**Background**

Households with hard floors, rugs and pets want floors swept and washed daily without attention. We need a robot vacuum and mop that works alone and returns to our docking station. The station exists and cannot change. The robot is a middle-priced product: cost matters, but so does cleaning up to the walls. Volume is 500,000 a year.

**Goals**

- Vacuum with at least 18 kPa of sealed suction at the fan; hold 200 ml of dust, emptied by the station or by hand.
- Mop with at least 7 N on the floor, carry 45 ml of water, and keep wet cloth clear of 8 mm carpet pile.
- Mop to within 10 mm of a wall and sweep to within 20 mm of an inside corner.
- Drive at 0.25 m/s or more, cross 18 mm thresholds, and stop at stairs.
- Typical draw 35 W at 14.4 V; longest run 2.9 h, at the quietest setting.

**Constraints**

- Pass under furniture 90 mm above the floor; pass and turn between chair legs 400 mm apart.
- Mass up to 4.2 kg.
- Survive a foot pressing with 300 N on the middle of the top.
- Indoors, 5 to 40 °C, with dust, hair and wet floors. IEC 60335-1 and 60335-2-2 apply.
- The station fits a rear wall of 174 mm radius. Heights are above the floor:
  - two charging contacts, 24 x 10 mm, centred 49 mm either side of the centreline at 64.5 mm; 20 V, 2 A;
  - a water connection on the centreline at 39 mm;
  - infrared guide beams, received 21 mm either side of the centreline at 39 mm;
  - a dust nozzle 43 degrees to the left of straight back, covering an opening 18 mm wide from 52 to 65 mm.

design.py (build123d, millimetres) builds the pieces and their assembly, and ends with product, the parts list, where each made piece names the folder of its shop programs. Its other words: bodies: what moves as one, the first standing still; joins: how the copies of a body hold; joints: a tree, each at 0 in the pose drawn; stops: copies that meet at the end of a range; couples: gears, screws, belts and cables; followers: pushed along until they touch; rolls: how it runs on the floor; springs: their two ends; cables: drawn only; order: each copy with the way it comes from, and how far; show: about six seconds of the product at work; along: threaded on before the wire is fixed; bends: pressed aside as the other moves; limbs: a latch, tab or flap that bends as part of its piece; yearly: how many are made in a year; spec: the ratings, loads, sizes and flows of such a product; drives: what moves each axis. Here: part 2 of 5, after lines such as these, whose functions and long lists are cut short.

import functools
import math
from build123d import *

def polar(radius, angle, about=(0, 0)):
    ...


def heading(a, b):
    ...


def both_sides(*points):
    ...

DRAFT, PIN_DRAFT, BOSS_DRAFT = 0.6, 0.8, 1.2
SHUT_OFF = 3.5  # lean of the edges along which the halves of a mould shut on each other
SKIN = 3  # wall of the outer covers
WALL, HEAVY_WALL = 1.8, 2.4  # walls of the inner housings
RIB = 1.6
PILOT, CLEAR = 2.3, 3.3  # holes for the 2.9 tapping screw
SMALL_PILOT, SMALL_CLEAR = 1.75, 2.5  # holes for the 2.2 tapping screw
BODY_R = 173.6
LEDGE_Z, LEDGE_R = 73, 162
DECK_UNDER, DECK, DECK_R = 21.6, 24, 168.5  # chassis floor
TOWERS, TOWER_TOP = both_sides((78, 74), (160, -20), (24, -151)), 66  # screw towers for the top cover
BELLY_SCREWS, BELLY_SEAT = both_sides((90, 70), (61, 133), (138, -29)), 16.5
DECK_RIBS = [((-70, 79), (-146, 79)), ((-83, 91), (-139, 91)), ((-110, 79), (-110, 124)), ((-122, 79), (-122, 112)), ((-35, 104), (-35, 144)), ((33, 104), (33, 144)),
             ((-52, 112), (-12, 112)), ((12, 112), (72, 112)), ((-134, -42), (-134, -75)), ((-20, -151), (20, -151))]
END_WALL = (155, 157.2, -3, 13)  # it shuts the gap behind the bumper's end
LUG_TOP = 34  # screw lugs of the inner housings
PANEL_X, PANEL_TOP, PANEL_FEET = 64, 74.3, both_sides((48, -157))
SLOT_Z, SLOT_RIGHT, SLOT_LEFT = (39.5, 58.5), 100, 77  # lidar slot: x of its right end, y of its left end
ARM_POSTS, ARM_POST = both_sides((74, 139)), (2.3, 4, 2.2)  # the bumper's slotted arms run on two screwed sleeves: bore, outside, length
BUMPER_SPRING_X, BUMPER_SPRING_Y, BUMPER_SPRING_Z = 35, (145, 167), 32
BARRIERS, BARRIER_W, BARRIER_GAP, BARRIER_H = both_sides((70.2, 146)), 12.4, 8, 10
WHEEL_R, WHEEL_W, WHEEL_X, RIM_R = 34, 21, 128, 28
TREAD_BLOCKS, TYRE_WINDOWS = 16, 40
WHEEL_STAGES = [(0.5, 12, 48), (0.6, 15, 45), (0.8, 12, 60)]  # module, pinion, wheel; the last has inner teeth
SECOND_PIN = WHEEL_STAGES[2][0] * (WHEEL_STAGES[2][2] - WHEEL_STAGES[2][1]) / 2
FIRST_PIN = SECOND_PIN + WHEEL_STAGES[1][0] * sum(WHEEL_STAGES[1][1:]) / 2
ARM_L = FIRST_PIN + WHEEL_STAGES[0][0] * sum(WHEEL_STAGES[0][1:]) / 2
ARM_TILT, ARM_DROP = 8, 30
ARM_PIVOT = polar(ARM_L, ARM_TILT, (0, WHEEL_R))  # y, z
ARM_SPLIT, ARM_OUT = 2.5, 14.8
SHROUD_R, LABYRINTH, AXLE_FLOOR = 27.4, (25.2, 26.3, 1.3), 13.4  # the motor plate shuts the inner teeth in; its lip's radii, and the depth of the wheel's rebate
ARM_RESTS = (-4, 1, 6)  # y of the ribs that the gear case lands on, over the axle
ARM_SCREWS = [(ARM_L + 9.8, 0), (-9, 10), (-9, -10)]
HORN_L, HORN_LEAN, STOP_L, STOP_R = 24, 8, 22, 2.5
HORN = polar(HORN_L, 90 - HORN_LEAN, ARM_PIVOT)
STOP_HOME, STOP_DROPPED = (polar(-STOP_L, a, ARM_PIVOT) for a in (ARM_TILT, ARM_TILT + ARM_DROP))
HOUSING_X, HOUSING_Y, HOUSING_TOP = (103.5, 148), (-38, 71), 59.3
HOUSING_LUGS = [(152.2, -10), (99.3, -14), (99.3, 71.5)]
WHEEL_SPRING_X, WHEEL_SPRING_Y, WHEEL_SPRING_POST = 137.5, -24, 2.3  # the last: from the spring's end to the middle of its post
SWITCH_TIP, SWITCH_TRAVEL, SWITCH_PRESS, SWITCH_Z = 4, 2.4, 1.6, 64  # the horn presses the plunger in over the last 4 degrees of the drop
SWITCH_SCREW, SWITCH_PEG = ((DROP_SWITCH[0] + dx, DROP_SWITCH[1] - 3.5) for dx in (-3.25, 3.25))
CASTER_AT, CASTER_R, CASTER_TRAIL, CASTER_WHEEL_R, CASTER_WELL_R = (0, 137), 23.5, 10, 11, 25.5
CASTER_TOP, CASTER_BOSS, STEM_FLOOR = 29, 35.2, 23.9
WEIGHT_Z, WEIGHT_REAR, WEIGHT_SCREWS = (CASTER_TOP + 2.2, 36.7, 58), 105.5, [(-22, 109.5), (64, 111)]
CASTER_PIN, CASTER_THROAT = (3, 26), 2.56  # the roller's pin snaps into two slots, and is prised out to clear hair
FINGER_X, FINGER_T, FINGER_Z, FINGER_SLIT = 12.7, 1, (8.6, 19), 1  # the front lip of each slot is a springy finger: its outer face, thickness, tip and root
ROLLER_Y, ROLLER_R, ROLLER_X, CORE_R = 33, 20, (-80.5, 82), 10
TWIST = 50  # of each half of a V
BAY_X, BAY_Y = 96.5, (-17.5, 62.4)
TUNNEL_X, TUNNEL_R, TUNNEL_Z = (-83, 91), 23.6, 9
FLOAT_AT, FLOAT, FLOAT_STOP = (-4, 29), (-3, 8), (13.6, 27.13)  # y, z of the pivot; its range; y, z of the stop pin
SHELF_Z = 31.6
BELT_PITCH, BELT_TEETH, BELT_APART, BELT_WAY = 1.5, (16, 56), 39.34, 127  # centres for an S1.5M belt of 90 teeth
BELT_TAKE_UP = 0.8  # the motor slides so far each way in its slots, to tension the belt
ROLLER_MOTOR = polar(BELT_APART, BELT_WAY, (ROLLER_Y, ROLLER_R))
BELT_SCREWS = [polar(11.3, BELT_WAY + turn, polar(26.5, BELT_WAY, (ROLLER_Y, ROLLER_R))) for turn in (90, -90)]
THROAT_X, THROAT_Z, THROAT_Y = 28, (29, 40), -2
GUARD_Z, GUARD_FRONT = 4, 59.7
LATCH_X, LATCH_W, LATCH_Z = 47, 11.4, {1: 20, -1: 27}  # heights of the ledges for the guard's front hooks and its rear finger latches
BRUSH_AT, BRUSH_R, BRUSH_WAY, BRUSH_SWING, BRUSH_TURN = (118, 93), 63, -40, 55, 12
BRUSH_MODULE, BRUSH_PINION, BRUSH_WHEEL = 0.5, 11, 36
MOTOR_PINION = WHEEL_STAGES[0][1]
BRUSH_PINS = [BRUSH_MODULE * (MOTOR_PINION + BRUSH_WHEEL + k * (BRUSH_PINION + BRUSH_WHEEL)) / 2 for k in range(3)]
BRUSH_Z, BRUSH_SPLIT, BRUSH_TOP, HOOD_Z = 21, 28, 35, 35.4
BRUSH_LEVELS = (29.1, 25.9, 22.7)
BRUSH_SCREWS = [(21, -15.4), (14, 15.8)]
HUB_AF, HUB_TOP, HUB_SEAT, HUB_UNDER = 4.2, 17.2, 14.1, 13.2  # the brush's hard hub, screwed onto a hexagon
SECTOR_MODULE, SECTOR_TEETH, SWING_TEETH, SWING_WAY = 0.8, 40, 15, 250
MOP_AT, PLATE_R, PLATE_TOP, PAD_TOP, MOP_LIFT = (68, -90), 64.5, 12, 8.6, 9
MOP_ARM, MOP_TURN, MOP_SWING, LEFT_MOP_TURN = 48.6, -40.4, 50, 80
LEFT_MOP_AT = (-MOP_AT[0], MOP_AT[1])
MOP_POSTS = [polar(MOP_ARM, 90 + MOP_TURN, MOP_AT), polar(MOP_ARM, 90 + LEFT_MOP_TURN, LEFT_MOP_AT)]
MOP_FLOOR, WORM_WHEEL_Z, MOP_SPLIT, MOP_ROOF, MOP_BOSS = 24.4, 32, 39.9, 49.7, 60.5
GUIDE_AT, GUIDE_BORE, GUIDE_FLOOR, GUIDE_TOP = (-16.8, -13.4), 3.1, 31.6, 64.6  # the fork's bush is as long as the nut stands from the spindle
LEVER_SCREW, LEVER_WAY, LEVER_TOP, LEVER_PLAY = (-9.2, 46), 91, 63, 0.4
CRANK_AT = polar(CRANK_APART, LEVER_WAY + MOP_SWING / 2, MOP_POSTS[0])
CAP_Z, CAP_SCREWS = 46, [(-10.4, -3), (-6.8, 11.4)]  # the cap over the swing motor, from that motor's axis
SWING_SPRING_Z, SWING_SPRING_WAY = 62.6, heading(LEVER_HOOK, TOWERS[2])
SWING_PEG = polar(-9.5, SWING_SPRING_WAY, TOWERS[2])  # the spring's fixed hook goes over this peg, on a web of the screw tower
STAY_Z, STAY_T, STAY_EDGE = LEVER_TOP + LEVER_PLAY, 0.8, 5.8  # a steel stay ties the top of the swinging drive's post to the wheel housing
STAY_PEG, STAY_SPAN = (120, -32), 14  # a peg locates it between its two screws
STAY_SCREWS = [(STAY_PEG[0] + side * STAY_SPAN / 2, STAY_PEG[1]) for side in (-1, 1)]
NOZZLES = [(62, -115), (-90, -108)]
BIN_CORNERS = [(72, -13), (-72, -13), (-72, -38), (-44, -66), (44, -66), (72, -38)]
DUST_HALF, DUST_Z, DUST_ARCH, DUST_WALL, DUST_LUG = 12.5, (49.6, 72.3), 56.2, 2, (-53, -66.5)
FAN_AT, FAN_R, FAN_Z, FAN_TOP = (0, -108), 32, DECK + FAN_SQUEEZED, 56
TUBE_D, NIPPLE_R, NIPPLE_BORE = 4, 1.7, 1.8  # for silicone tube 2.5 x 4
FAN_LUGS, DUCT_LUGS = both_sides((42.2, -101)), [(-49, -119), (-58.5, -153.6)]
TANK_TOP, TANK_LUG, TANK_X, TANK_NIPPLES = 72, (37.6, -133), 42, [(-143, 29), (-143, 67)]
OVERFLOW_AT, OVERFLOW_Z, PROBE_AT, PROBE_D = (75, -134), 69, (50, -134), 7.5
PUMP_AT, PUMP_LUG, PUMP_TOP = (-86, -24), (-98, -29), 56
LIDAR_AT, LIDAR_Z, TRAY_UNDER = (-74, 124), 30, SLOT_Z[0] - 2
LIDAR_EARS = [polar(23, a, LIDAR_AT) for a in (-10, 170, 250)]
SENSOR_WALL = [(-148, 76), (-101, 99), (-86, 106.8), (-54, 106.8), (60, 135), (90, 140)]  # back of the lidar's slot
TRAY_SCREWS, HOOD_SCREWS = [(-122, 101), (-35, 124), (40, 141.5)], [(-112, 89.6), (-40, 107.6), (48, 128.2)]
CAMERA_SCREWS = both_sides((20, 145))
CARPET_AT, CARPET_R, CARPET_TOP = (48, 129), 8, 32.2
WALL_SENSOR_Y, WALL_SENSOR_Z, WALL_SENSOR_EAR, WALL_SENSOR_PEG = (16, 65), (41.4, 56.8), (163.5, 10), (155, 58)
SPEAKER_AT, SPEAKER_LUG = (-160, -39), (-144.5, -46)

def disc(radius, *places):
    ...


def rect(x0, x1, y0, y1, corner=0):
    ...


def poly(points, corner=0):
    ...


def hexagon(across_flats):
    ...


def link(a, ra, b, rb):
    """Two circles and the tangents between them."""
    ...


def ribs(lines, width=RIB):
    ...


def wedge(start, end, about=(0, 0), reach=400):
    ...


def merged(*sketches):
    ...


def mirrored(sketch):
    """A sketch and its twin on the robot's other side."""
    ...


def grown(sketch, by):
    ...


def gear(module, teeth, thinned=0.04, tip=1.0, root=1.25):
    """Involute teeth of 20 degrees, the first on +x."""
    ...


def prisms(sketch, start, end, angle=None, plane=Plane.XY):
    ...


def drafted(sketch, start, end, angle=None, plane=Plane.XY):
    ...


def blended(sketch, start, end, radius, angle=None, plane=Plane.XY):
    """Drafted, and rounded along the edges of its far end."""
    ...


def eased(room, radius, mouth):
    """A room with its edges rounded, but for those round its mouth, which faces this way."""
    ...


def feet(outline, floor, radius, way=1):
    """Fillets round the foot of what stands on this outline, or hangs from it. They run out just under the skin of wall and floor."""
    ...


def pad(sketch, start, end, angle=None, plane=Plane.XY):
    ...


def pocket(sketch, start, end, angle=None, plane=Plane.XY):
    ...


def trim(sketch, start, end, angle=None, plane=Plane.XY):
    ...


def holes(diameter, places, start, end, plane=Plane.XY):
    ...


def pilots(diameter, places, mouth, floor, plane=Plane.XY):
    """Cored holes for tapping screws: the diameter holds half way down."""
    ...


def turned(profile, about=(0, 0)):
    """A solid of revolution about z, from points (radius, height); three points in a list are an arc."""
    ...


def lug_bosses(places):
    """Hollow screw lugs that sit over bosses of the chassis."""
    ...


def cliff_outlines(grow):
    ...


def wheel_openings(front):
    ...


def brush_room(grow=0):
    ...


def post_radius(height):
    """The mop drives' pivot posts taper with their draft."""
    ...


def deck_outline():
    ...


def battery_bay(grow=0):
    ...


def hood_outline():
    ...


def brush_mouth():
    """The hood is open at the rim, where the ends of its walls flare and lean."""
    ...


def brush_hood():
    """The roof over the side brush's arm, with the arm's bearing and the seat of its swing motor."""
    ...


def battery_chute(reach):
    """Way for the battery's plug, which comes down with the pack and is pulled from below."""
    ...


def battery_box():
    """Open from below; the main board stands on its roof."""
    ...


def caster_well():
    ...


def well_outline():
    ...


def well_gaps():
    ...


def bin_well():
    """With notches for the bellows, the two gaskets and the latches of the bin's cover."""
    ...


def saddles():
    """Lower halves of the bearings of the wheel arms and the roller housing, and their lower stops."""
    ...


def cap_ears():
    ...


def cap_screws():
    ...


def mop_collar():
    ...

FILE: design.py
def mop_mounts():
    """Pivot posts, a collar for the fixed drive, a socket for the swing motor, the peg for the swing spring, and the water nozzles."""
    with BuildPart() as mounts:
        pad(merged(disc(5.6, *MOP_POSTS), disc(12, LEFT_MOP_AT) - disc(10.8, LEFT_MOP_AT)), DECK, MOP_FLOOR)
        pad(disc(post_radius(DECK), MOP_POSTS[0]), DECK, STAY_Z)
        pad(disc(post_radius(DECK), MOP_POSTS[1]), DECK, MOP_BOSS - 0.1)
        pilots(PILOT, MOP_POSTS, LEVER_TOP + 1, MOP_BOSS - 10)
        pad(mop_collar(), DECK, DECK + 5)
        pad(Pos(*CRANK_AT) * merged(rect(-7.2, 7.2, -8.2, 8.2, 1.5), cap_ears()), DECK, CAP_Z)
        pocket(Pos(*CRANK_AT) * rect(-5.32, 5.32, -6.32, 6.32), CAP_Z, DECK, 0.55)
        pocket(Pos(*CRANK_AT) * rect(-2.8, 3.8, 5, 9), CAP_Z, DECK + 2)
        pilots(SMALL_PILOT, cap_screws(), CAP_Z, CAP_Z - 9)
        pad(merged(disc(2.6, SWING_PEG), ribs([(SWING_PEG, TOWERS[2])], 2.4)), DECK, SWING_SPRING_Z - 2.7)
        pad(disc(1.65, SWING_PEG), SWING_SPRING_Z - 2.7, SWING_SPRING_Z + 7)
        pad(disc(NIPPLE_R, *NOZZLES), DECK, DECK + 7)
    return mounts.part


def fan_seat():
    return disc(24, FAN_AT) - disc(22.2, FAN_AT)


def small_seats():
    """Seats of the fan, the carpet sensor, the bumper's springs and its light barriers; the walls behind the bumper's ends."""
    seat_y, (x, y) = BUMPER_SPRING_Y[0], BARRIERS[0]
    with BuildPart() as seats:
        pad(merged(fan_seat(), disc(CARPET_R + 1.8, CARPET_AT)), DECK, DECK + 7)
        pad(mirrored(rect(BUMPER_SPRING_X - 4.6, BUMPER_SPRING_X + 4.6, seat_y - 2, seat_y + 3.5)), DECK, BUMPER_SPRING_Z + 3.5)
        cradle = merged(disc(2.7, (BUMPER_SPRING_X, BUMPER_SPRING_Z)), rect(BUMPER_SPRING_X - 2.7, BUMPER_SPRING_X + 2.7, BUMPER_SPRING_Z, 40))
        pocket(mirrored(cradle), -seat_y, -seat_y - 4, 0, Plane.XZ)
        pocket(mirrored(poly([(BUMPER_SPRING_X + side * out, seat_y + ahead) for side, out, ahead in ((-1, 2.6, 1.5), (1, 2.6, 1.5), (1, 3.9, 4), (-1, 3.9, 4))])), 40, BUMPER_SPRING_Z - 3.4)  # lead-in
        pad(disc(2.4, *ARM_POSTS), DECK, DECK + 3.6)
        half = BARRIER_W / 2 + 0.1
        pad(mirrored(rect(x - half - 1.1, x + half + 1.1, y - 3.4, y + 3.4, 1.5) - rect(x - half, x + half, y - 2.3, y + 2.3)), DECK, DECK + 3)
        pad(mirrored(rect(*END_WALL)), DECK, LEDGE_Z - 0.5)
        pad(disc(2.2, WALL_SENSOR_PEG), DECK, WALL_SENSOR_Z[0])
        pad(disc(1.2, WALL_SENSOR_PEG), WALL_SENSOR_Z[0], WALL_SENSOR_Z[0] + 2.5)
    return seats.part


def tub_rims():
    """The rim of the chassis, where no window or module needs the room: its high stretches, and the low ones under the lidar's tray."""
    rim = lambda radius, *spans: merged(*((disc(radius) - disc(radius - HEAVY_WALL)) & wedge(*span) for span in spans))
    return rim(BODY_R - SKIN - 0.9, (-48, -11)) + rim(DECK_R - 0.5, (155, 176)), rim(DECK_R - 0.5, (81, 99), (119, 155))


def tub_walls():
    high, low = tub_rims()
    return [*prisms(high, DECK, TOWER_TOP + 4), *prisms(low, DECK, TRAY_UNDER - 0.2), *prisms(ribs(DECK_RIBS), DECK, DECK + 6)]


def keels():
    """They lift the tail over a threshold."""
    blades = drafted(ribs([((x, -163), (x, -131)) for x in (-7, 0, 7)]), DECK_UNDER, 14)
    return blades & drafted(poly([(-162, DECK_UNDER), (-147, 14.7), (-138, 14.7), (-132, DECK_UNDER)]), -10, 10, 0, Plane.YZ)


def deck_openings():
    """For the roller, the wheels, the side brush, the battery, the caster, the cliff sensors, the mop spindles and the tank's overflow."""
    first = 270 + MOP_TURN
    ends = [polar(MOP_ARM, first + turn, MOP_POSTS[0]) for turn in (0, MOP_SWING)]
    arc = (disc(MOP_ARM + 8, MOP_POSTS[0]) - disc(MOP_ARM - 8, MOP_POSTS[0])) & wedge(first, first + MOP_SWING, MOP_POSTS[0])
    return merged(rect(-93.3, 93.3, -9.5, BAY_Y[1] - 1.3, 1), wheel_openings(60), brush_room(), battery_bay(), battery_chute(82), disc(CASTER_WELL_R, CASTER_AT),
                  cliff_outlines(0.1), arc, disc(8, *ends, LEFT_MOP_AT), disc(3.85, OVERFLOW_AT))


def deck_fillets():
    """At the feet of the walls, ribs and towers; the bosses that sit inside a lug have none."""
    walls = [battery_bay(2), hood_outline(), disc(CASTER_WELL_R + 2, CASTER_AT), well_outline() - well_gaps(), merged(*tub_rims()), mirrored(rect(*END_WALL))]
    lesser = [ribs(DECK_RIBS), mop_collar(), fan_seat(), disc(CARPET_R + 1.8, CARPET_AT), disc(5.2, *TOWERS),
              disc(3, *TRAY_SCREWS, *LIDAR_EARS, *PANEL_FEET, *WEIGHT_SCREWS, DUST_LUG)]
    floor = drafted((deck_outline() & disc(DECK_R - 1)) - grown(deck_openings(), 0.3), DECK, DECK + 2, 0)
    fillets = [foot for outlines, radius in ((walls, 1), (lesser, RIB / 2)) for outline in outlines for foot in feet(outline, DECK, radius)]
    return [solid for foot in fillets for solid in (foot & floor).solids()]


def make_chassis():
    lugs = [*both_sides(*HOUSING_LUGS), *FAN_LUGS, *DUCT_LUGS, TANK_LUG, PUMP_LUG, SPEAKER_LUG]
    bosses = [(TRAY_SCREWS, TRAY_UNDER), (LIDAR_EARS, LIDAR_Z + 2), (PANEL_FEET, LUG_TOP - 2.3), ([WALL_SENSOR_EAR], WALL_SENSOR_Z[0]), (lugs, LUG_TOP - 2),
              (WEIGHT_SCREWS, WEIGHT_Z[0]), ([DUST_LUG], DUST_Z[0])]
    mouth = PILOT / 2 + 0.06
    with BuildPart() as chassis:
        pad(deck_outline() - deck_openings(), DECK_UNDER, DECK)
        add([brush_hood(), battery_box(), caster_well(), bin_well(), saddles(), mop_mounts(), small_seats(), keels(), *tub_walls()])
        add([*prisms(disc(5.2, *TOWERS), DECK, TOWER_TOP), *prisms(disc(3, *BELLY_SCREWS), DECK_UNDER, BELLY_SEAT + WALL),
             *prisms(disc(3, *BELLY_SCREWS), DECK, DECK + 3.5), *(boss for places, top in bosses for boss in prisms(disc(3, *places), DECK, top))])
        add(deck_fillets())
        add([brush_mouth(), *prisms(disc(3.6, *TOWERS), DECK_UNDER, TOWER_TOP - 2), *prisms(disc(1.9, *MOP_POSTS), DECK_UNDER, MOP_BOSS - 11),
             *prisms(disc(CLEAR / 2, *TOWERS), TOWER_TOP - 2, TOWER_TOP), *prisms(disc(SMALL_PILOT / 2 + 0.03, *ARM_POSTS), DECK_UNDER, DECK + 2.6, PIN_DRAFT),
             *prisms(disc(mouth, *BELLY_SCREWS), BELLY_SEAT + WALL, DECK + 2.6, PIN_DRAFT),
             *prisms(merged(disc(NIPPLE_BORE / 2, *NOZZLES), disc(CARPET_R + 0.2, CARPET_AT)), DECK + 7, DECK_UNDER, PIN_DRAFT),
             *(hole for places, top in bosses for hole in prisms(disc(mouth, *places), top, max(top - 11, DECK - 1), PIN_DRAFT))], mode=Mode.SUBTRACT)
    return chassis.part


def slot_floor(behind=0):
    """What lies between the back of the lidar's slot and the bumper."""
    wall = [(x, y - behind) for x, y in SENSOR_WALL]
    return poly([(-175, wall[0][1]), *wall, (SENSOR_WALL[-1][0], 180), (-175, 180)]) & disc(DECK_R - 1)


def make_lidar_tray():
    low, high = SLOT_Z
    with BuildPart() as tray:
        pad(slot_floor(2), TRAY_UNDER, low)
        pad(slot_floor(2) - slot_floor(), low, high - 0.6)
        behind = poly([*SENSOR_WALL, (SENSOR_WALL[-1][0], 60), (SENSOR_WALL[0][0], 60)], 2)
        add(feet(behind, low, 1)[0] & drafted(grown(slot_floor(1), -0.3), low, high, 0))
        pad(disc(2.4, *HOOD_SCREWS), TRAY_UNDER, high - 0.6)
        # pegs that keep the light barriers and the carpet sensor down in their seats
        x, y = BARRIERS[0]
        towers = [(x + side * (BARRIER_W + BARRIER_GAP) / 4, y) for side in (1, -1)]
        pad(disc(1.2, *both_sides(*towers)), TRAY_UNDER, DECK + BARRIER_H + 0.1)
        pad(disc(1.5, (CARPET_AT[0], CARPET_AT[1] + 5)), TRAY_UNDER, CARPET_TOP + 0.1)
        pilots(SMALL_PILOT, HOOD_SCREWS, high, high - 10)
        holes(33.6, [LIDAR_AT], TRAY_UNDER, low)
        holes(CLEAR, TRAY_SCREWS, TRAY_UNDER, low)
    return tray.part


def make_sensor_hood():
    under = SLOT_Z[1] - 0.6
    with BuildPart() as hood:
        pad(merged(slot_floor(2), disc(3, *HOOD_SCREWS)), under, under + 1.6)
        pocket(rect(-30.3, 30.3, 149.7, 180), under, under + 1.6)
        pad(disc(2.4, *CAMERA_SCREWS), under, under + 7)
        pilots(SMALL_PILOT, CAMERA_SCREWS, under + 7, under + 0.8)
        holes(SMALL_CLEAR, HOOD_SCREWS, under, under + 1.6)
    return hood.part


# Wheel drive

def wheel_rim():
    """Six grooves key the tyre, which is moulded onto it."""
    grooves = merged(*(Rot(0, 0, a) * rect(RIM_R - 1.3, RIM_R + 1, -2, 2) for a in range(0, 360, 60)))
    return drafted(disc(RIM_R), 0, -WHEEL_W) - drafted(grooves, -WHEEL_W, -9)


def make_tyre():
    carcass, middle = WHEEL_R - 1.5, -WHEEL_W / 2
    step = 360 / TREAD_BLOCKS
    with BuildPart() as tyre:
        for end, first in ((0, 0), (-WHEEL_W, step / 2)):
            gap = wedge(step * 0.28, step * 0.72, reach=WHEEL_R + 2) - disc(carcass)
            pad(disc(WHEEL_R) - [Rot(0, 0, first + k * step) * gap for k in range(TREAD_BLOCKS)], middle, end)
        add(wheel_rim(), mode=Mode.SUBTRACT)
        windows = merged(*(Rot(0, 0, 360 * k / TYRE_WINDOWS) * rect(RIM_R + 1.1, carcass - 1.1, -1.5, 1.5) for k in range(TYRE_WINDOWS)))
        add(prisms(windows, 0, -3) + prisms(windows, -WHEEL_W, 3 - WHEEL_W), mode=Mode.SUBTRACT)
    return tyre.part


def make_wheel():
    module, _, teeth = WHEEL_STAGES[2]
    with BuildPart() as wheel:
        add(wheel_rim())
        pocket(gear(module, teeth, -0.1, 1.2, 0.7) - disc(6.4), 0, -7, 0)  # inner teeth
        pocket(disc(LABYRINTH[1] + 0.4) - disc(7), 0, -LABYRINTH[2])
        spokes = merged(*(Rot(0, 0, a) * rect(-30, 30, -0.8, 0.8) for a in (0, 60, 120)))
        pocket(disc(RIM_R - 2.6) - disc(6.4) - spokes, -WHEEL_W, -9)
        pocket(disc(6.6), -WHEEL_W, 1 - WHEEL_W)
        holes(8.92, [(0, 0)], 0, -5)
        holes(8.92, [(0, 0)], -WHEEL_W, 6 - WHEEL_W)
        pocket(disc(3.8), 6 - WHEEL_W, -5)
    return wheel.part


def arm_outline(grow=0):
    return link((0, 0), 20 + grow, (ARM_L, 0), 15 + grow)


def arm_horn():
    return polar(HORN_L, 90 - HORN_LEAN - ARM_TILT, (ARM_L, 0))

def make_right_gear_arm():
    floor = ARM_OUT - WALL
    pivot = (ARM_L, 0)
    with BuildPart() as arm:
        pad(arm_outline(), ARM_SPLIT, ARM_OUT)
        pad(link(polar(13, 74, pivot), 4.6, arm_horn(), 3), ARM_SPLIT, ARM_SPLIT + 3)  # horn for the spring
        add(blended(arm_outline(-WALL), ARM_SPLIT, floor, WALL / 2), mode=Mode.SUBTRACT)
        pad(disc(2, arm_horn()), ARM_SPLIT + 3, 13)
        pad(disc(2, arm_horn()), ARM_SPLIT, -7)
        pad(disc(4.4), floor, 7.9)
        pad(disc(3, (SECOND_PIN, 0)), floor, 7.7)
        add(feet(disc(4.4) + disc(3, (SECOND_PIN, 0)), floor, WALL / 2, -1))
        pad(disc(2.4, (FIRST_PIN, 0)), floor, 11.7)
        holes(4.92, [(0, 0)], 7, AXLE_FLOOR)  # the axle is pressed home on this floor
        holes(2.97, [(SECOND_PIN, 0)], 7, 14.2)
        holes(1.98, [(FIRST_PIN, 0)], 11, 14.2)
        holes(SMALL_CLEAR, ARM_SCREWS, floor, ARM_OUT)
        pad(link((0, 0), 9, (22, 0), 4.5), ARM_OUT, ARM_OUT + 0.5)  # raised panel
        pad(disc(5.5, pivot), ARM_OUT, 17.7)
        pad(merged(disc(3.5, pivot), disc(STOP_R, (ARM_L - STOP_L, 0))), ARM_OUT, 20.4)  # trunnion and stop pin
        pocket(disc(1.9, pivot), floor, 18.6)
    return arm.part


def make_left_gear_arm():
    with BuildPart() as arm:
        add(mirror(make_right_gear_arm(), Plane.XZ, mode=Mode.PRIVATE))
    return arm.part


def make_motor_plate():
    pivot = (ARM_L, 0)
    with BuildPart() as plate:
        pad(merged(arm_outline(), disc(SHROUD_R)), ARM_SPLIT, ARM_SPLIT - WALL, BOSS_DRAFT)
        pad(disc(LABYRINTH[1]) - disc(LABYRINTH[0]), ARM_SPLIT - WALL, 0.4 - LABYRINTH[2])
        pad(arm_outline(-WALL - 0.1) - arm_outline(-WALL - 1.1) & rect(-25, 8, -25, 25), ARM_SPLIT, ARM_SPLIT + 1.2)  # spigot
        pad(disc(14.9, pivot), ARM_SPLIT - WALL, HOUSING_X[0] + WALL + 0.5 - WHEEL_X)
        pad(disc(13.95, pivot), HOUSING_X[0] + WALL + 0.5 - WHEEL_X, HOUSING_X[0] - 0.7 - WHEEL_X, BOSS_DRAFT)
        add(blended(disc(12.6, pivot), -26, ARM_SPLIT - WALL, WALL / 2), mode=Mode.SUBTRACT)
        pad(disc(2.4, *ARM_SCREWS), ARM_SPLIT, ARM_OUT - WALL, PIN_DRAFT)
        pilots(SMALL_PILOT, ARM_SCREWS, ARM_OUT - WALL, ARM_SPLIT + 4)
        pad(disc(3.4), ARM_SPLIT - WALL, 0.15)  # thrust face for the wheel
        holes(5.1, [(0, 0)], 0, ARM_SPLIT)
        holes(11.9, [(SECOND_PIN, 0)], 0, ARM_SPLIT)
        holes(2, [(FIRST_PIN, 0)], 0, ARM_SPLIT)
        holes(6.5, [pivot], 0, ARM_SPLIT)
        holes(2.7, [(ARM_L, 8.5), (ARM_L, -8.5)], 0, ARM_SPLIT)
    return plate.part


def make_first_wheel_gear():
    with BuildPart() as wheel:
        pad(gear(WHEEL_STAGES[1][0], WHEEL_STAGES[1][1]), ARM_SPLIT + 0.2, 8, 0)
        pad(gear(WHEEL_STAGES[0][0], WHEEL_STAGES[0][2], tip=0.85), 8, 11.5, 0)
        pocket(disc(9.6) - disc(2.4), 11.5, 10)
        holes(2.1, [(0, 0)], 0, 12)
    return wheel.part


def make_second_wheel_gear():
    with BuildPart() as wheel:
        pad(gear(WHEEL_STAGES[2][0], WHEEL_STAGES[2][1]), -6.6, 0.4, 0)
        pad(disc(5.7), 3, 0.4, 2)
        pad(gear(WHEEL_STAGES[1][0], WHEEL_STAGES[1][2]), 3, 7.5, 0)
        pocket(disc(11) - disc(3.2), 7.5, 5)
        holes(3.1, [(0, 0)], -7, 8)
    return wheel.part


PINION_W, PINION_BORE = 4, 2  # reamed; the knurl of the motor's shaft bites into it


def make_motor_pinion():
    with BuildPart() as pinion:
        pad(gear(WHEEL_STAGES[0][0], MOTOR_PINION), 0, PINION_W, 0)
        holes(PINION_BORE, [(0, 0)], 0, PINION_W)
    return pinion.part


# Headed pins: shank, length, head, head height. Each is pressed onto the floor of its hole, which sets the end play.
AXLE = (4.96, AXLE_FLOOR + WHEEL_W - 0.7, 8, 1.5)
CASTER_STEM = (4.96, CASTER_BOSS + 0.3 - STEM_FLOOR, 8, 1.5)
FORK_GUIDE = (3, GUIDE_TOP + MOP_LIFT - GUIDE_FLOOR, 5, 1)


def headed_pin(diameter, length, head, height):
    """Origin under the head, shank along -z."""
    r = diameter / 2
    return [(0, -length), (r - 0.3, -length), (r, 0.6 - length), (r, 0), (head / 2, 0), (head / 2, height - 0.3), (head / 2 - 0.3, height), (0, height)]


def make_pin(sizes):
    with BuildPart() as pin:
        add(turned(headed_pin(*sizes)))
    return pin.part


def make_wheel_axle():
    return make_pin(AXLE)


def make_caster_stem():
    return make_pin(CASTER_STEM)


def make_fork_guide():
    return make_pin(FORK_GUIDE)


def housing_notches():
    """Upper halves of the arm's two bearings, and the slot of its stop pin."""
    y, z = ARM_PIVOT
    x0, x1 = HOUSING_X
    flare = math.tan(math.radians(SHUT_OFF))
    arch = lambda r: link(ARM_PIVOT, r, (y, z - 30), r + 30 * flare)
    y0, y1, top = STOP_HOME[0] - 3.2, STOP_DROPPED[0] + 3.2, STOP_HOME[1] + STOP_R + 1
    slot = poly([(y0 - 30 * flare, top - 30), (y1 + 30 * flare, top - 30), (y1, top), (y0, top)])
    reach = drafted(rect(x0 - 2.4, x1 + 2.4, 0, 80), DECK, HOUSING_TOP, SHUT_OFF)
    return [drafted(arch(14.1), x0 - 3, x0 + 3, 0, Plane.YZ) & reach, drafted(merged(arch(3.6), slot), x1 - 3, x1 + 3, 0, Plane.YZ) & reach]


def housing_body(inset=0):
    (x0, x1), (y0, y1) = HOUSING_X, HOUSING_Y
    edge = WALL + HEAVY_WALL / 2 - inset
    dome = drafted(rect(x0 + inset, WHEEL_X + 5.4 - inset, -37, 37), DECK, 75) & drafted(disc(WHEEL_R + 3.2 - inset, (0, WHEEL_R)) & rect(-40, 40, 50, 80), x0 - 2, x1, 0, Plane.YZ)
    return blended(rect(x0 + inset, x1 - inset, y0 + inset, y1 - inset, 4 - inset), DECK, HOUSING_TOP - inset, edge) + eased(dome, edge, (0, 0, -1))


def arm_rests():
    """Ribs under the housing's roof, cut to the gear case: they carry the robot, and a foot on it, straight onto the axle."""
    blades = drafted(ribs([((WHEEL_X + 3.8, y), (HOUSING_X[1] - 1, y)) for y in ARM_RESTS]), HOUSING_TOP - 1, WHEEL_R + 19)
    case = drafted(Pos(0, WHEEL_R) * Rot(0, 0, ARM_TILT) * arm_outline(), WHEEL_X + ARM_SPLIT, HOUSING_X[1], plane=Plane.YZ)
    return blades - case


def shelf_outline():
    return merged(rect(93.5, HOUSING_X[0] + 1, FLOAT_AT[0] - 5.2, FLOAT_STOP[0] + 4), rect(95.2, HOUSING_X[0] + 1, HOUSING_LUGS[1][1] + 2, 0))


def wheel_housing():
    """What the two housings share, as on the right.."""
    with BuildPart() as housing:
        add(housing_body(WALL - HEAVY_WALL))
        pad(merged(*(link(lug, 4.6, (min(max(lug[0], HOUSING_X[0] + 2), HOUSING_X[1] - 2), min(lug[1], 68.5) - 0.01), 2) for lug in HOUSING_LUGS)), DECK, LUG_TOP)
        pad(shelf_outline(), SHELF_Z, LUG_TOP)  # caps the roller housing's pivot and stops its rise
        roots = feet(rect(HOUSING_LUGS[1][1] + 5, FLOAT_STOP[0] + 6, SHELF_Z, LUG_TOP), HOUSING_X[0] - 0.47, HEAVY_WALL / 2, -1)
        add(Plane.YZ * roots[0] & drafted(shelf_outline(), DECK, HOUSING_TOP, 0))
        add(housing_body(WALL), mode=Mode.SUBTRACT)
        add(arm_rests())
        lug_bosses(HOUSING_LUGS)
        for notch in housing_notches():
            add(notch, mode=Mode.SUBTRACT)
        pocket(merged(rect(WHEEL_X + 2, WHEEL_X + 6.1, 36, 62), rect(WHEEL_X - 8, WHEEL_X + 14, HORN[0] - 2.5, HORN[0] + 2.5)), HOUSING_TOP - WALL, HOUSING_TOP + 1, 0)  # for the horn
        post, seat = (WHEEL_SPRING_X, WHEEL_SPRING_Y - WHEEL_SPRING_POST), SWITCH_Z - 2.9
        pad(disc(2.8, post), HOUSING_TOP, HORN[1] - 3.3)
        pad(disc(2, post), HOUSING_TOP, HORN[1] + 4)
        pad(disc(2.4, SWITCH_PEG, SWITCH_SCREW), HOUSING_TOP, seat, 2)
        pad(disc(2.4, SWITCH_SCREW), HOUSING_TOP - 1, seat - 9.2)
        pad(disc(1.1, SWITCH_PEG), seat, SWITCH_Z)
        pilots(SMALL_PILOT, [SWITCH_SCREW], seat, seat - 8)
    return housing.part


def make_right_wheel_housing():
    with BuildPart() as housing:
        add(wheel_housing())
        pad(disc(2.4, *STAY_SCREWS), HOUSING_TOP, STAY_Z, 2)
        pad(disc(2.3, *STAY_SCREWS), HOUSING_TOP - 1, STAY_Z - 7.7, 2)
        pilots(SMALL_PILOT, STAY_SCREWS, STAY_Z, STAY_Z - 6.5)
        pad(disc(1.15, STAY_PEG), HOUSING_TOP, STAY_Z + 2)
        chamfer(housing.edges(Select.LAST).filter_by(GeomType.CIRCLE).sort_by(Axis.Z)[-1], 0.5)
    return housing.part


def make_left_wheel_housing():
    with BuildPart() as housing:
        add(mirror(wheel_housing(), Plane.YZ, mode=Mode.PRIVATE))
    return housing.part


# Caster

def caster_dome(inset=0):
    r = CASTER_R - inset
    return turned([[(0, 5 + inset), (7, 5.6 + inset), (13 - inset * 0.3, 7.3 + inset)], [(13 - inset * 0.3, 7.3 + inset), (20.6 - inset * 0.7, 11.6 + inset * 0.7), (r - 0.1, 19)], (r, 27), (0, 27)])


def finger_room(grow=0):
    x, y = FINGER_X + FINGER_SLIT + grow, CASTER_PIN[0] / 2 - CASTER_TRAIL
    return rect(-x, x, y - FINGER_SLIT - grow, y + FINGER_T + FINGER_SLIT + grow, 0.4 + grow)


def finger_slits():
    """Blind slits round the two fingers, which taper toward their tips."""
    (tip, root), y, z = FINGER_Z, CASTER_PIN[0] / 2 - CASTER_TRAIL, CASTER_WHEEL_R
    profile = poly([(y - 0.15, root), (y, z), (-CASTER_TRAIL, z), (-CASTER_TRAIL, tip), (y + FINGER_T, tip), (y + FINGER_T + 0.15, root)])
    fingers = drafted(profile, -20, 20, 0, Plane.YZ) & drafted(rect(-FINGER_X, FINGER_X, -20, 0), root, tip)
    return drafted(finger_room(), 5, root) - fingers


def make_caster_fork():
    slot = lambda grow: rect(-9.6 - grow, 9.6 + grow, -30, CASTER_WHEEL_R - CASTER_TRAIL + 1.2 + grow, 1.1 + grow)
    roof = 2 * CASTER_WHEEL_R + 0.8
    with BuildPart() as fork:
        add(caster_dome())
        arch, cheeks = blended(slot(WALL + 0.2), 0, roof + WALL, 1.5 * WALL), blended(rect(-25, 25, -25, -5, 2), 0, 15, 1.5)
        seat = (arch + cheeks).solid()
        seat = seat.fillet(WALL / 2, new_edges(arch, cheeks, combined=seat))
        roots = blended(finger_room(WALL), 0, FINGER_Z[1] + WALL, 1.5)
        add([caster_dome(WALL) - seat - roots - drafted(disc(4.8), 0, roof + WALL), blended(slot(0.2), 0, roof, WALL / 2)], mode=Mode.SUBTRACT)
        pad(disc(4.4), roof, CASTER_TOP)
        holes(4.92, [(0, 0)], STEM_FLOOR, CASTER_TOP)
        (diameter, length), y, z, throat_y = CASTER_PIN, -CASTER_TRAIL, CASTER_WHEEL_R, CASTER_THROAT / 2
        mouth = poly([(y - throat_y, z), (y - throat_y, z - 1.1), (y - throat_y - 1.4, 5), (y + throat_y + 1.4, 5), (y + throat_y, z - 1.1), (y + throat_y, z)])
        pocket(merged(disc(diameter / 2, (y, z)), mouth), -length / 2 - 0.2, length / 2 + 0.2, 0, Plane.YZ)
        add(finger_slits(), mode=Mode.SUBTRACT)
    return fork.part


def make_caster_roller():
    r, half = CASTER_WHEEL_R, 9.3
    with BuildPart() as roller:
        add(turned([(1.55, 0), (1.7, -half), [(r - 2, -half), (r, 0), (r - 2, half)], (1.7, half)]))
        for side in (1, -1):
            pocket(disc(r - 3.8) - disc(3.4), side * half, side, BOSS_DRAFT)
    return roller.part


def weight_casting():
    """A plate under the lidar tray, and a block between the tray's wall and the battery box."""
    under, step, top = WEIGHT_Z
    wall = lambda x: SENSOR_WALL[3][1] - 3.4 + (x - SENSOR_WALL[3][0]) * math.tan(math.radians(heading(*SENSOR_WALL[3:5])))
    plate = poly([(-28.5, WEIGHT_REAR), (69, WEIGHT_REAR), (69, 119), (38, 119), (36.5, 136), (28.5, 138), (28.5, 160.5), (0, 163.6), (-28.5, 160.5)], 3)
    block = poly([(-17, WEIGHT_REAR + 0.1), (60, WEIGHT_REAR + 0.1), (60, 118.8), (37.6, 118.8), (37, wall(37)), (-17, wall(-17))], 3)
    with BuildPart() as weight:
        pad(plate, under, step, 1.2)
        pad(block, step, top, 1.2)
        pocket(disc(9.6, CASTER_AT), step, under, 2)
    return weight.part


def make_nose_weight():
    with BuildPart() as weight:
        add(weight_casting())
        holes(3.4, WEIGHT_SCREWS, *WEIGHT_Z[:2])
    return weight.part


# Roller. It is drawn along x, as it lies in the robot.

KEY_X, KEY_W, KEY_R = -69, 3, 8.7  # two keys in the vanes' sleeve run from here to the idle end


def drive_cross(grow=0):
    """The dog that drives the roller: it passes through the 688 bearing, and its flanks stand square to the force.."""
    reach, half = 3.7 + grow, 1.3 + grow
    return merged(rect(-reach, reach, -half, half), rect(-half, half, -reach, reach))


def make_roller_core():
    x0, x1 = ROLLER_X
    with BuildPart() as core:
        pad(disc(CORE_R), x0, x1, 0, Plane.YZ)
        pad(disc(3.3), x1, x1 + 0.8, 0, Plane.YZ)
        pad(disc(2.52), x1 + 0.8, x1 + 6, 0, Plane.YZ)  # journal for a 685 bearing
        cell_starts = range(-69, 75, 15)
        cells = merged(*(rect(x, x + 13, side * 0.9, side * 12, 1.3) for x in cell_starts for side in (1, -1)))
        for side in (1, -1):
            add(blended(cells, side * 11, side, 1), mode=Mode.SUBTRACT)  # cored to a cross and discs, about as stiff one way as the other
        pocket(merged(*(rect(x + 1.4, x + 11.6, y, y + 3) for x in cell_starts for y in (-12.4, 9.4))), -1, 1)
        for side in (1, -1):
            pocket(rect(KEY_X + 1, x1, -KEY_W / 2, KEY_W / 2), side * 11, side * KEY_R)
        pocket(merged(drive_cross(0.15), disc(CORE_R - 2) - disc(5.9)), x0, x0 + 9, plane=Plane.YZ)
    return core.part


def helical(section, start, end, turn):
    """A section on Plane.YZ drawn along x as it turns."""
    return Solid.extrude_linear_with_rotation((Plane.YZ.offset(start) * section).face(), (start, 0, 0), (end - start, 0, 0), turn)


def chevron(section):
    """A V: the section turns by TWIST from the roller's middle toward both ends."""
    middle = sum(ROLLER_X) / 2
    return [helical(section, middle, end, math.copysign(TWIST, end - middle)) for end in (ROLLER_X[0] + 3, ROLLER_X[1] - 3)]


def make_roller_vanes():
    with BuildPart() as vanes:
        pad(disc(CORE_R + 2), ROLLER_X[0] + 0.5, ROLLER_X[1] - 0.5, 0, Plane.YZ)
        for turn in (0, 180):
            for lead, height in ((-25, ROLLER_R - 0.4), (15, ROLLER_R - 4.5)):
                for half in chevron(Rot(0, 0, turn + lead) * poly([(CORE_R + 1, -1.1), (height, -0.5), (height, 0.5), (CORE_R + 1, 1.1)])):
                    add(half)
        pocket(disc(CORE_R - 0.25), ROLLER_X[0], ROLLER_X[1], 0, Plane.YZ)  # stretched onto the core
        pad(merged(*(rect(0.1 - KEY_W / 2, KEY_W / 2 - 0.1, side * (KEY_R + 0.1), side * (CORE_R + 1)) for side in (1, -1))), KEY_X + 2, ROLLER_X[1] - 0.5, 0, Plane.YZ)
    return vanes.part


def make_bristle_row():
    tufts, middle, half = 19, sum(ROLLER_X) / 2, (ROLLER_X[1] - ROLLER_X[0]) / 2 - 3
    foot = (disc(CORE_R + 3.6) - disc(CORE_R + 2)) & wedge(-9, 9)
    with BuildPart() as row:
        for strip in chevron(foot):
            add(strip)
        cones = []
        for k in range(tufts):
            for side in (1, -1):
                along = (k + 0.5) / tufts
                out = Vector(0, *polar(1, TWIST * along))
                cones.append(Solid.make_cone(1.1, 1.7, ROLLER_R - CORE_R - 3, Plane(Vector(middle + side * along * half, 0, 0) + out * (CORE_R + 2.9), z_dir=out)))
        add(cones)
    return row.part


def tunnel_arch(radius):
    y, z = ROLLER_Y, ROLLER_R
    flare = radius + 0.25
    with BuildSketch() as arch:
        with BuildLine():
            Polyline((y - radius, z), (y - flare, TUNNEL_Z), (y + flare, TUNNEL_Z), (y + radius, z))
            ThreePointArc((y + radius, z), (y, z + radius), (y - radius, z))
        make_face()
    return arch.sketch


def belt_case(grow=0):
    return link((ROLLER_Y, ROLLER_R), 16 + grow, ROLLER_MOTOR, 15 + grow)


def throat(grow=0):
    return rect(-THROAT_X - grow, THROAT_X + grow, THROAT_Z[0] - grow, THROAT_Z[1] + grow, 2 + grow)


def throat_bore():
    return drafted(throat(), -THROAT_Y, -ROLLER_Y + 7, plane=Plane.XZ)


def between_plates():
    """The room between the roller housing's end plates: it widens upward."""
    x0, x1 = TUNNEL_X
    return drafted(rect(x0 + 1.65, x1 - 1.65, -30, 90), 75, TUNNEL_Z) + drafted(rect(x0 + 2, x1 - 2, -30, 90), TUNNEL_Z, -5, 0)


def make_roller_housing():
    x0, x1 = TUNNEL_X
    axis = (ROLLER_Y, ROLLER_R)
    inner = TUNNEL_R - 2
    motor_screws = [polar(r, BELT_WAY + 90, ROLLER_MOTOR) for r in (8, -8)]
    with BuildPart() as housing:
        pad(tunnel_arch(TUNNEL_R), x0, x1, 0, Plane.YZ)
        # end plates, and two flat lands for the motor's face
        add(drafted(merged(belt_case(), link(FLOAT_AT, 4.5, (14, 32), 9)), x0, x0 + 3, 0, Plane.YZ) - between_plates())
        add(drafted(link(FLOAT_AT, 4.5, (16, 26), 9), x1 - 3, x1, 0, Plane.YZ) - between_plates())
        pad(merged(*(rect(y - 3, y + 3, 41, z + 3.2) for y, z in motor_screws)), x0 + 1, x0 + 2, 0, Plane.YZ)
        pad(throat(2), -ROLLER_Y, -THROAT_Y, plane=Plane.XZ)
        fillet(housing.edges(Select.NEW), 1)
        add(eased(drafted(tunnel_arch(inner), x0, x1, 0, Plane.YZ) & drafted(rect(x0 + 2, x1 - 2, 0, 70), TUNNEL_Z, 45), 1, (0, 0, -1)), mode=Mode.SUBTRACT)
        add(throat_bore(), mode=Mode.SUBTRACT)
        # comb below the throat, and the seat of the roller's end cap
        pad(rect(x0 + 1, x1 - 1, ROLLER_Y - inner - 0.4, ROLLER_Y - ROLLER_R - 0.2), ROLLER_R + 8, ROLLER_R - 1)
        teeth = merged(*(rect(x - 0.7, x + 0.7, ROLLER_Y - inner - 1, ROLLER_Y - ROLLER_R - 0.4) for x in range(-70, 71, 10)))
        pad(teeth, ROLLER_R - 1, TUNNEL_Z + 3)
        seat = drafted(rect(ROLLER_X[1] + 0.8, x1 - 1, ROLLER_Y - 9.6, ROLLER_Y + 9.6), 45, TUNNEL_Z + 3.5) & drafted(tunnel_arch(inner + 1), x0, x1, 0, Plane.YZ)
        add(seat)
        pocket(rect(ROLLER_X[1], x1 - 2, ROLLER_Y - 7.75, ROLLER_Y + 7.75), TUNNEL_Z, ROLLER_R + 7.55, 0.55)
        pocket(rect(ROLLER_X[1], x1 - 2.4, ROLLER_Y - 5.5, ROLLER_Y + 5.5), ROLLER_R, ROLLER_R + inner - 0.8)
        for edge in (-1, 1):  # ledges for the guard's latches
            pad(mirrored(rect(LATCH_X - 5, LATCH_X + 5, ROLLER_Y + edge * (inner + 0.2), ROLLER_Y + edge * (TUNNEL_R + 1.2))), TUNNEL_Z, LATCH_Z[edge])
        pad(rect(-4, 4, ROLLER_Y + inner + 0.2, ROLLER_Y + TUNNEL_R + 1.3), TUNNEL_Z, TUNNEL_Z + 4)  # land for the gate, clear of the guard's hooks
        # drive side: seat of a 688 bearing, motor holes, bosses of the belt cover; pivot pins and stop pin
        pad(disc(9.7, axis), x0, x0 - 4, plane=Plane.YZ)
        add([Plane.YZ * foot for foot in feet(disc(9.7, axis), x0, 0.9, -1)])
        holes(15.92, [axis], x0 - 4, x0 + 1, Plane.YZ)
        holes(12, [axis], x0, x0 + 3, Plane.YZ)
        slot = lambda at, width, outward: Pos(*at) * Rot(0, 0, BELT_WAY) * rect(-BELT_TAKE_UP - width / 2, outward + width / 2, -width / 2, width / 2, width / 2 - 0.01)
        pocket(merged(slot(ROLLER_MOTOR, 10.2, 20), *(slot(at, 2.7, BELT_TAKE_UP) for at in motor_screws)), x0, x0 + 2, 0, Plane.YZ)
        pad(disc(2.3, *BELT_SCREWS), x0, x0 - 6.8, plane=Plane.YZ)
        pilots(SMALL_PILOT, BELT_SCREWS, x0 - 7, x0 - 0.4, Plane.YZ)
        for wall, side in ((x0, -1), (x1, 1)):
            pad(disc(3.4, FLOAT_AT), wall, side * 93.2, plane=Plane.YZ)
            pad(disc(2.5, FLOAT_AT), side * 93.2, side * 97, plane=Plane.YZ)
        pad(disc(2, FLOAT_STOP), x1, 97, plane=Plane.YZ)
    return housing.part


def make_belt_cover():
    """. Its x and y are the robot's y and z; z runs inward from its outer face."""
    with BuildPart() as cover:
        add(blended(belt_case(), 8, 0, 1.8))
        add(blended(belt_case(-1.3), 8, 1.2, 0.6), mode=Mode.SUBTRACT)
        holes(SMALL_CLEAR, BELT_SCREWS, 0, 1.2)
    return cover.part


def pulley_radius(teeth):
    return teeth * BELT_PITCH / (2 * math.pi) - 0.25


def pulley(teeth):
    r = pulley_radius(teeth)
    return disc(r) - disc(0.5, *(polar(r - 0.1, 360 * k / teeth) for k in range(teeth)))


def make_roller_pulley():
    """. z runs inward from the belt cover."""
    with BuildPart() as wheel:
        pad(pulley(BELT_TEETH[1]), 1.1, 6, 0)
        pad(disc(pulley_radius(BELT_TEETH[1]) + 0.9), 0.2, 1.1)
        add(blended(disc(10.8) - disc(5), 6, 1.8, 0.8), mode=Mode.SUBTRACT)
        pocket(disc(5.5), 6, 2.8, 0)
        pad(disc(4.02), 2.8, 8.6, 0)
        pad(drive_cross(), 8.6, 15.5, 1.5)  # tapered, so that the roller tilts off it
        pocket(disc(2), 0.2, 7)
    return wheel.part


def make_motor_pulley():
    """. Its flange lies on the other side of the belt from the roller pulley's."""
    with BuildPart() as wheel:
        pad(pulley(BELT_TEETH[0]), 0.4, 5.5, 0)
        pad(disc(pulley_radius(BELT_TEETH[0]) + 0.9), 5.5, 6.4)
        holes(2.3, [(0, 0)], 0, 7)
    return wheel.part


def make_belt():
    large, small = (pulley_radius(n) for n in BELT_TEETH[::-1])
    with BuildPart() as belt:
        pad(link((ROLLER_Y, ROLLER_R), large + 0.6, ROLLER_MOTOR, small + 0.6) - link((ROLLER_Y, ROLLER_R), large, ROLLER_MOTOR, small), 1.3, 5.3, 0)
    return belt.part


def make_roller_cap():
    """. z runs outward from the roller's end."""
    with BuildPart() as cap:
        pad(rect(-7.5, 7.5, -7.5, 7.5, 2), 0.8, 6.8)
        holes(10.94, [(0, 0)], 0.8, 5.8)
        holes(8.4, [(0, 0)], 5.8, 6.8)
    return cap.part


def guard_floor(rise=0):
    """The guard's underside, seen along x: flat, with a ramp in front."""
    return poly([(-15, GUARD_Z + rise), (49, GUARD_Z + rise), (GUARD_FRONT, GUARD_Z + 4.2 + rise), (GUARD_FRONT, 30), (-15, 30)])


def latch_face(edge):
    """The inner face of the guard's front hooks (1) or rear latches (-1)."""
    return ROLLER_Y + edge * (TUNNEL_R + 1.25)


def within_latches(outline):
    """An outline, seen along x, over the width of the hooks and latches, which taper toward their barbs."""
    widths = drafted(mirrored(rect(LATCH_X - LATCH_W / 2, LATCH_X + LATCH_W / 2, -20, 70)), GUARD_Z, LATCH_Z[-1] + 4, SHUT_OFF)
    return drafted(outline, *TUNNEL_X, 0, Plane.YZ) & widths


def hook_window(edge, above=0):
    """The room under the barbs of that edge, open downward."""
    barb = LATCH_Z[edge] + 0.1
    back = lambda z: 0.25 - (z - GUARD_Z) * math.tan(math.radians(DRAFT))
    front = lambda z: -1 - (barb - z) * math.tan(math.radians(SHUT_OFF))
    corners = ((back, GUARD_Z), (back, barb + above), (front, barb + above), (front, GUARD_Z))
    return within_latches(poly([(latch_face(edge) + edge * out(z), z) for out, z in corners]))


def latch_gaps():
    """The room between each rear latch's leg and its finger paddle."""
    face, top = latch_face(-1), LATCH_Z[-1] + 1.4
    return within_latches(poly([(face - 7.4, GUARD_Z), (face - 1.5, GUARD_Z), (face - 1.75, top), (face - 7.15, top)]))


def hook_outline(edge):
    """Seen along x. The barbs are square and reach 1 mm over their ledges. A rear one is a hairpin: 5 N on its paddle, toward the roller, frees it."""
    face, ledge = latch_face(edge), LATCH_Z[edge]
    barb = [(0.4, ledge + 3.4), (-0.9, ledge + 0.7), (-0.9, ledge + 0.1), (0, ledge + 0.1)]
    if edge > 0:
        outline = [(0, GUARD_Z + 4.4), (1.7, GUARD_Z + 4.4), (1.4, ledge + 3.4), *barb]
    else:
        outline = [(0, GUARD_Z + 0.3), (9.2, GUARD_Z + 0.3), (8.9, ledge + 3.4), *barb]
    return poly([(face + edge * out, z) for out, z in outline])


def make_roller_guard():
    x0, x1 = TUNNEL_X[0] + 0.6, TUNNEL_X[1]
    outline = rect(x0, x1, -15, GUARD_FRONT, 2)
    with BuildPart() as guard:
        pad(outline, GUARD_Z, 14)
        trim(guard_floor(), x0, x1, 0, Plane.YZ)
        add(blended(rect(x0 + 1.7, x1 - 1.7, -13.3, GUARD_FRONT - 1.7, 1.2), 14, GUARD_Z + WALL, WALL / 2) & drafted(guard_floor(WALL), x0, x1, 0, Plane.YZ), mode=Mode.SUBTRACT)
        pocket(rect(x0, x1, ROLLER_Y - TUNNEL_R - 2, ROLLER_Y + TUNNEL_R + 1.9), 14, TUNNEL_Z, 0)
        pocket(rect(x0, x1, ROLLER_Y + TUNNEL_R, 61), 14, GUARD_Z + 6, 0)
        pocket(rect(x0 - 1, x0 + 2.1, ROLLER_Y - 13.3, ROLLER_Y + 13.3), 14, GUARD_Z, BOSS_DRAFT)
        pad(rect(x1 - 1, x1 + 2.2, -12, 48, 1), GUARD_Z, GUARD_Z + WALL)  # ribbed flange on the idle end
        pad(merged(*(rect(x1 - 1, x1 + 2.1, y - 0.6, y + 0.6) for y in (-8, 10, 28, 46))), GUARD_Z + 1, TUNNEL_Z - 0.2)
        pad(rect(x0 + 1, x1 - 1, ROLLER_Y - TUNNEL_R - 0.2, ROLLER_Y - TUNNEL_R + 2.1), GUARD_Z + 1, TUNNEL_Z)
        for end, top in ((x1 - 1, TUNNEL_Z - 0.2), (x1 - 2.1, ROLLER_R - 7.55)):  # a tab holds the end cap up, and stops the guard against the end plate
            pad(rect(x1 - 4, end, ROLLER_Y - 6.5, ROLLER_Y + 6.5), GUARD_Z + 1, top)
        pocket(rect(ROLLER_X[0] + 2.4, ROLLER_X[1] + 0.5, ROLLER_Y - 16, ROLLER_Y + 16, 2), GUARD_Z, GUARD_Z + WALL)
        # stiff lugs on both sides of the housing's walls keep the guard from shifting off its hooks
        lugs = lambda y0, y1: ribs([((x, y0), (x, y1)) for x in (-68, 68)])
        pad(lugs(ROLLER_Y - TUNNEL_R - 3.4, ROLLER_Y - TUNNEL_R + 1), GUARD_Z + 1, TUNNEL_Z - 0.2)
        pad(lugs(ROLLER_Y - TUNNEL_R - 3.4, ROLLER_Y - TUNNEL_R - 0.3), GUARD_Z + 1, TUNNEL_Z + 2.5)
        pad(lugs(ROLLER_Y + TUNNEL_R + 0.35, GUARD_FRONT - 0.5), TUNNEL_Z - 0.5, TUNNEL_Z + 2.5, DRAFT)
        # finger openings and windows in the rear strip
        pocket(merged(mirrored(rect(LATCH_X - 15, LATCH_X + 15, -11, 2, 1)), *(rect(x - 5, x + 5, -9, -1, 1) for x in (-74, 0, 74))), GUARD_Z, GUARD_Z + WALL)
        for edge in (-1, 1):
            add(within_latches(hook_outline(edge)))
            add(hook_window(edge), mode=Mode.SUBTRACT)
        add(latch_gaps(), mode=Mode.SUBTRACT)
    return guard.part


def make_guard_lip():
    """It closes the gap behind the roller, so that the air comes in from the front with the dirt."""
    edge = ROLLER_Y - 16.5
    with BuildPart() as lip:
        pad(poly([(edge - 4, GUARD_Z), (edge - 1.1, 0.5), (edge - 0.3, 0.5), (edge, GUARD_Z)]), ROLLER_X[0] + 2.4, ROLLER_X[1] + 0.5, 0, Plane.YZ)
    return lip.part


def bellows_body(skin):
    """A sleeve round the throat, from rows (height, how far it stands off the throat)."""
    with BuildPart() as body:
        loft([Pos(0, 0, z) * throat(grow).face() for z, grow in skin], ruled=True)
    return body.part


BELLOWS_END, BELLOWS_CREST = THROAT_Y - BIN_CORNERS[0][1] + 0.9, 4.4
BELLOWS_INSIDE = [(-4, 1.6), (2.6, 1.66), (3.8, 5.5), (BELLOWS_CREST, 5.52), (5, 5.5), (6.2, 1.4), (8.6, 1.42), (BELLOWS_END, 3.1)]
BELLOWS_OUTSIDE = [(-4, 2.5), (1.95, 2.56), (3.15, 6.38), (BELLOWS_CREST, 6.42), (5.65, 6.38), (6.85, 2.3), (8.4, 2.32), (BELLOWS_END, 4.8)]


def make_bellows():
    """. One deep fold of 0.85 mm lets the roller float. z runs rearward from the throat's end; x and y are the robot's x and z."""
    with BuildPart() as bellows:
        add(bellows_body(BELLOWS_OUTSIDE))
        add(bellows_body(BELLOWS_INSIDE), mode=Mode.SUBTRACT)
    return bellows.part


# Side brush

def brush_outline(grow=0):
    return link((0, 0), 14.1 + grow, (BRUSH_PINS[2], 0), 12.3 + grow)


def brush_lugs():
    return merged(*(link(lug, 2.6, (lug[0], lug[1] * 0.7), 2.7) for lug in BRUSH_SCREWS))


def make_brush_arm():
    first, second, hub = ((x, 0) for x in BRUSH_PINS)
    floor = BRUSH_Z + 1.5
    with BuildPart() as arm:
        pad(merged(brush_outline(), brush_lugs()), BRUSH_SPLIT, BRUSH_Z)
        add(blended(brush_outline(-1.5), BRUSH_SPLIT, floor, 0.75), mode=Mode.SUBTRACT)
        pad(disc(10.6, hub), BRUSH_Z, 17.5)
        add(blended(disc(9, hub) - disc(6, hub), 17.5, BRUSH_Z, 0.75), mode=Mode.SUBTRACT)
        pocket(disc(4.52, hub), floor, 17.5, PIN_DRAFT)
        pad(disc(2.5), BRUSH_Z, BRUSH_Z - 3)  # lower pivot
        pad(disc(2, first), floor, BRUSH_LEVELS[1] - 0.1, BOSS_DRAFT)
        holes(2.05, [first, second], BRUSH_SPLIT, BRUSH_Z + 0.6)  # the lid shuts the pins in
        pilots(SMALL_PILOT, BRUSH_SCREWS, BRUSH_SPLIT, BRUSH_Z + 1)
    return arm.part


def sector_turn():
    """The middle of the toothed sector, from the arm's x."""
    return SWING_WAY - BRUSH_WAY - BRUSH_SWING / 2

def make_brush_arm_lid():
    first, second, hub = ((x, 0) for x in BRUSH_PINS)
    roof = BRUSH_TOP - 1.6
    with BuildPart() as lid:
        pad(brush_outline(), BRUSH_SPLIT, BRUSH_TOP)
        pad(brush_lugs(), BRUSH_SPLIT, BRUSH_SPLIT + 1.6)
        pad(gear(SECTOR_MODULE, SECTOR_TEETH) & wedge(sector_turn() - 48, sector_turn() + 48), BRUSH_SPLIT, BRUSH_SPLIT + 3)
        pad(disc(13.95), BRUSH_TOP, 47, 1)
        add([blended(brush_outline(-1.5), BRUSH_SPLIT, roof, 0.75), blended(disc(12.5), 47, BRUSH_TOP, 0.75, 1)], mode=Mode.SUBTRACT)
        pad(disc(2, first), roof, BRUSH_LEVELS[0] + 2.9, BOSS_DRAFT)
        pad(disc(2.05, second), roof, BRUSH_LEVELS[1] + 2.9, BOSS_DRAFT)
        pad(disc(3, hub), roof, BRUSH_LEVELS[1] + 2.9, BOSS_DRAFT)
        pocket(merged(disc(1.1, first, second), disc(1.65, hub)), BRUSH_SPLIT, BRUSH_TOP - 1, PIN_DRAFT)
        holes(6.5, [(0, 0)], roof, BRUSH_TOP)
        holes(2.7, [(0, 8.5), (0, -8.5)], roof, BRUSH_TOP)
        holes(SMALL_CLEAR, BRUSH_SCREWS, BRUSH_SPLIT, BRUSH_SPLIT + 1.6)
    return lid.part


def make_brush_gear():
    """z = 0 under the large wheel."""
    with BuildPart() as wheel:
        pad(gear(BRUSH_MODULE, BRUSH_WHEEL, tip=0.8), 0, 2.8, 0)
        pad(gear(BRUSH_MODULE, BRUSH_PINION), 0, -3.2, 0)
        holes(2.1, [(0, 0)], -4, 3)
    return wheel.part


def make_brush_shaft():
    low = BRUSH_LEVELS[2]
    with BuildPart() as shaft:
        pad(gear(BRUSH_MODULE, BRUSH_WHEEL, tip=0.8), low, low + 2.8, 0)
        pad(disc(1.95), low + 2.8, BRUSH_LEVELS[1] + 2.8)  # 0.4 clear of the second gear's teeth
        pad(disc(1.5), BRUSH_LEVELS[1] + 2.8, 32.5)
        pad(disc(2.47), low, 17.2, 0)
        pad(hexagon(HUB_AF), HUB_TOP, HUB_SEAT, 1)
        pilots(SMALL_PILOT, [(0, 0)], HUB_SEAT, HUB_SEAT + 6.6)
    return shaft.part


def brush_slope(rise):
    """A brush arm droops from the hub to the floor: points (radius, height) on its upper or lower face."""
    return [[(5, 15.4 + rise), (20, 13.8 + rise), (33, 7.8 + rise)], [(33, 7.8 + rise), (46, 2.6 + rise * 0.8), (BRUSH_R + 2, 0.7 + rise * 0.7)]]


def brush_band(thickness):
    upper, lower = brush_slope(thickness / 2), brush_slope(-thickness / 2)
    return turned([*upper, *[arc[::-1] for arc in lower[::-1]]])


def make_bristle_tuft():
    fan = poly([(29, -1.1), (34, -1.1), (48, 0), (BRUSH_R - 1, 1), (BRUSH_R - 3.5, 2.6), (BRUSH_R - 0.5, 3.8), (BRUSH_R - 3.8, 5), (BRUSH_R - 1.2, 6.6), (47, 3.6), (34, 1.3), (29, 1.1)])
    with BuildPart() as tuft:
        pad(fan, 0, 20, 0)
        add(brush_band(1.8), mode=Mode.INTERSECT)
    return tuft.part


def brush_tufts():
    tuft = make_bristle_tuft()
    return [Rot(0, 0, a) * tuft for a in (0, 120, 240)]


def hub_body():
    fins = merged(*(Rot(0, 0, a) * rect(-7, 7, -0.8, 0.8) for a in (0, 60, 120)))
    return drafted(disc(3.8), HUB_SEAT, HUB_TOP) + drafted(disc(3.8), HUB_SEAT, HUB_UNDER) + drafted(fins, HUB_SEAT, HUB_TOP - 1)


def make_brush_hub():
    """. Its six fins lie in the soft brush, which is moulded round it."""
    with BuildPart() as hub:
        add(hub_body())
        pocket(hexagon(HUB_AF + 0.06), HUB_TOP, HUB_SEAT, 1)
        holes(SMALL_CLEAR, [(0, 0)], HUB_UNDER, HUB_SEAT)
    return hub.part


def make_side_brush():
    arm = poly([(5, -2), (14, -0.8), (24, -1.6), (34, -2.2), (34, 2.4), (24, 3), (14, 4.6), (5, 6)])
    with BuildPart() as brush:
        add(drafted(merged(*(Rot(0, 0, a) * arm for a in (0, 120, 240))), 0, 20, 0) & brush_band(3.4))
        add(turned([(0, 11.2), (5.5, 11.2), (9.6, 15), (10, HUB_TOP), (0, HUB_TOP)]))
        holes(8.2, [(0, 0)], 11.2, HUB_UNDER)
        add([hub_body(), *brush_tufts()], mode=Mode.SUBTRACT)
    return brush.part


def make_brush_cap():
    with BuildPart() as cap:
        add(turned([(0, 10.5), (3.4, 10.5), (4.25, 11.2), (4.25, HUB_UNDER), (2.9, HUB_UNDER), (2.9, 11.3), (0, 11.3)]))  # hides the screw; 0.3 over the soft brush's recess
    return cap.part


def flatted(diameter, flat):
    return disc(diameter / 2) - rect(-diameter, diameter, flat - diameter / 2, diameter)


LIMITER, LIMITER_TOP = (7, 5), BRUSH_SPLIT + 3.8  # outside diameter and length
CLIP_GROOVE, CLIP_D, CLIP_T = 2.3, 6, 0.6  # E-clip DIN 6799 2.3
CLIP_TOP, CLIP_WAY = LIMITER_TOP - LIMITER[1] - 0.1, 0  # it is pushed on from that side


def make_swing_pinion():
    """. Its flange reaches under the sector, and keeps the arm in the chassis while the bottom cover is off."""
    with BuildPart() as pinion:
        pad(gear(SECTOR_MODULE, SWING_TEETH), 0, 4.1, 0)
        pad(disc(6.85), 4.1, LIMITER[1])
        holes(LIMITER[0] - 0.06, [(0, 0)], 0, LIMITER[1])
    return pinion.part


def make_torque_limiter():
    with BuildPart() as limiter:
        pad(disc(LIMITER[0] / 2) - flatted(3.04, 2.54), 0, LIMITER[1], 0)
    return limiter.part
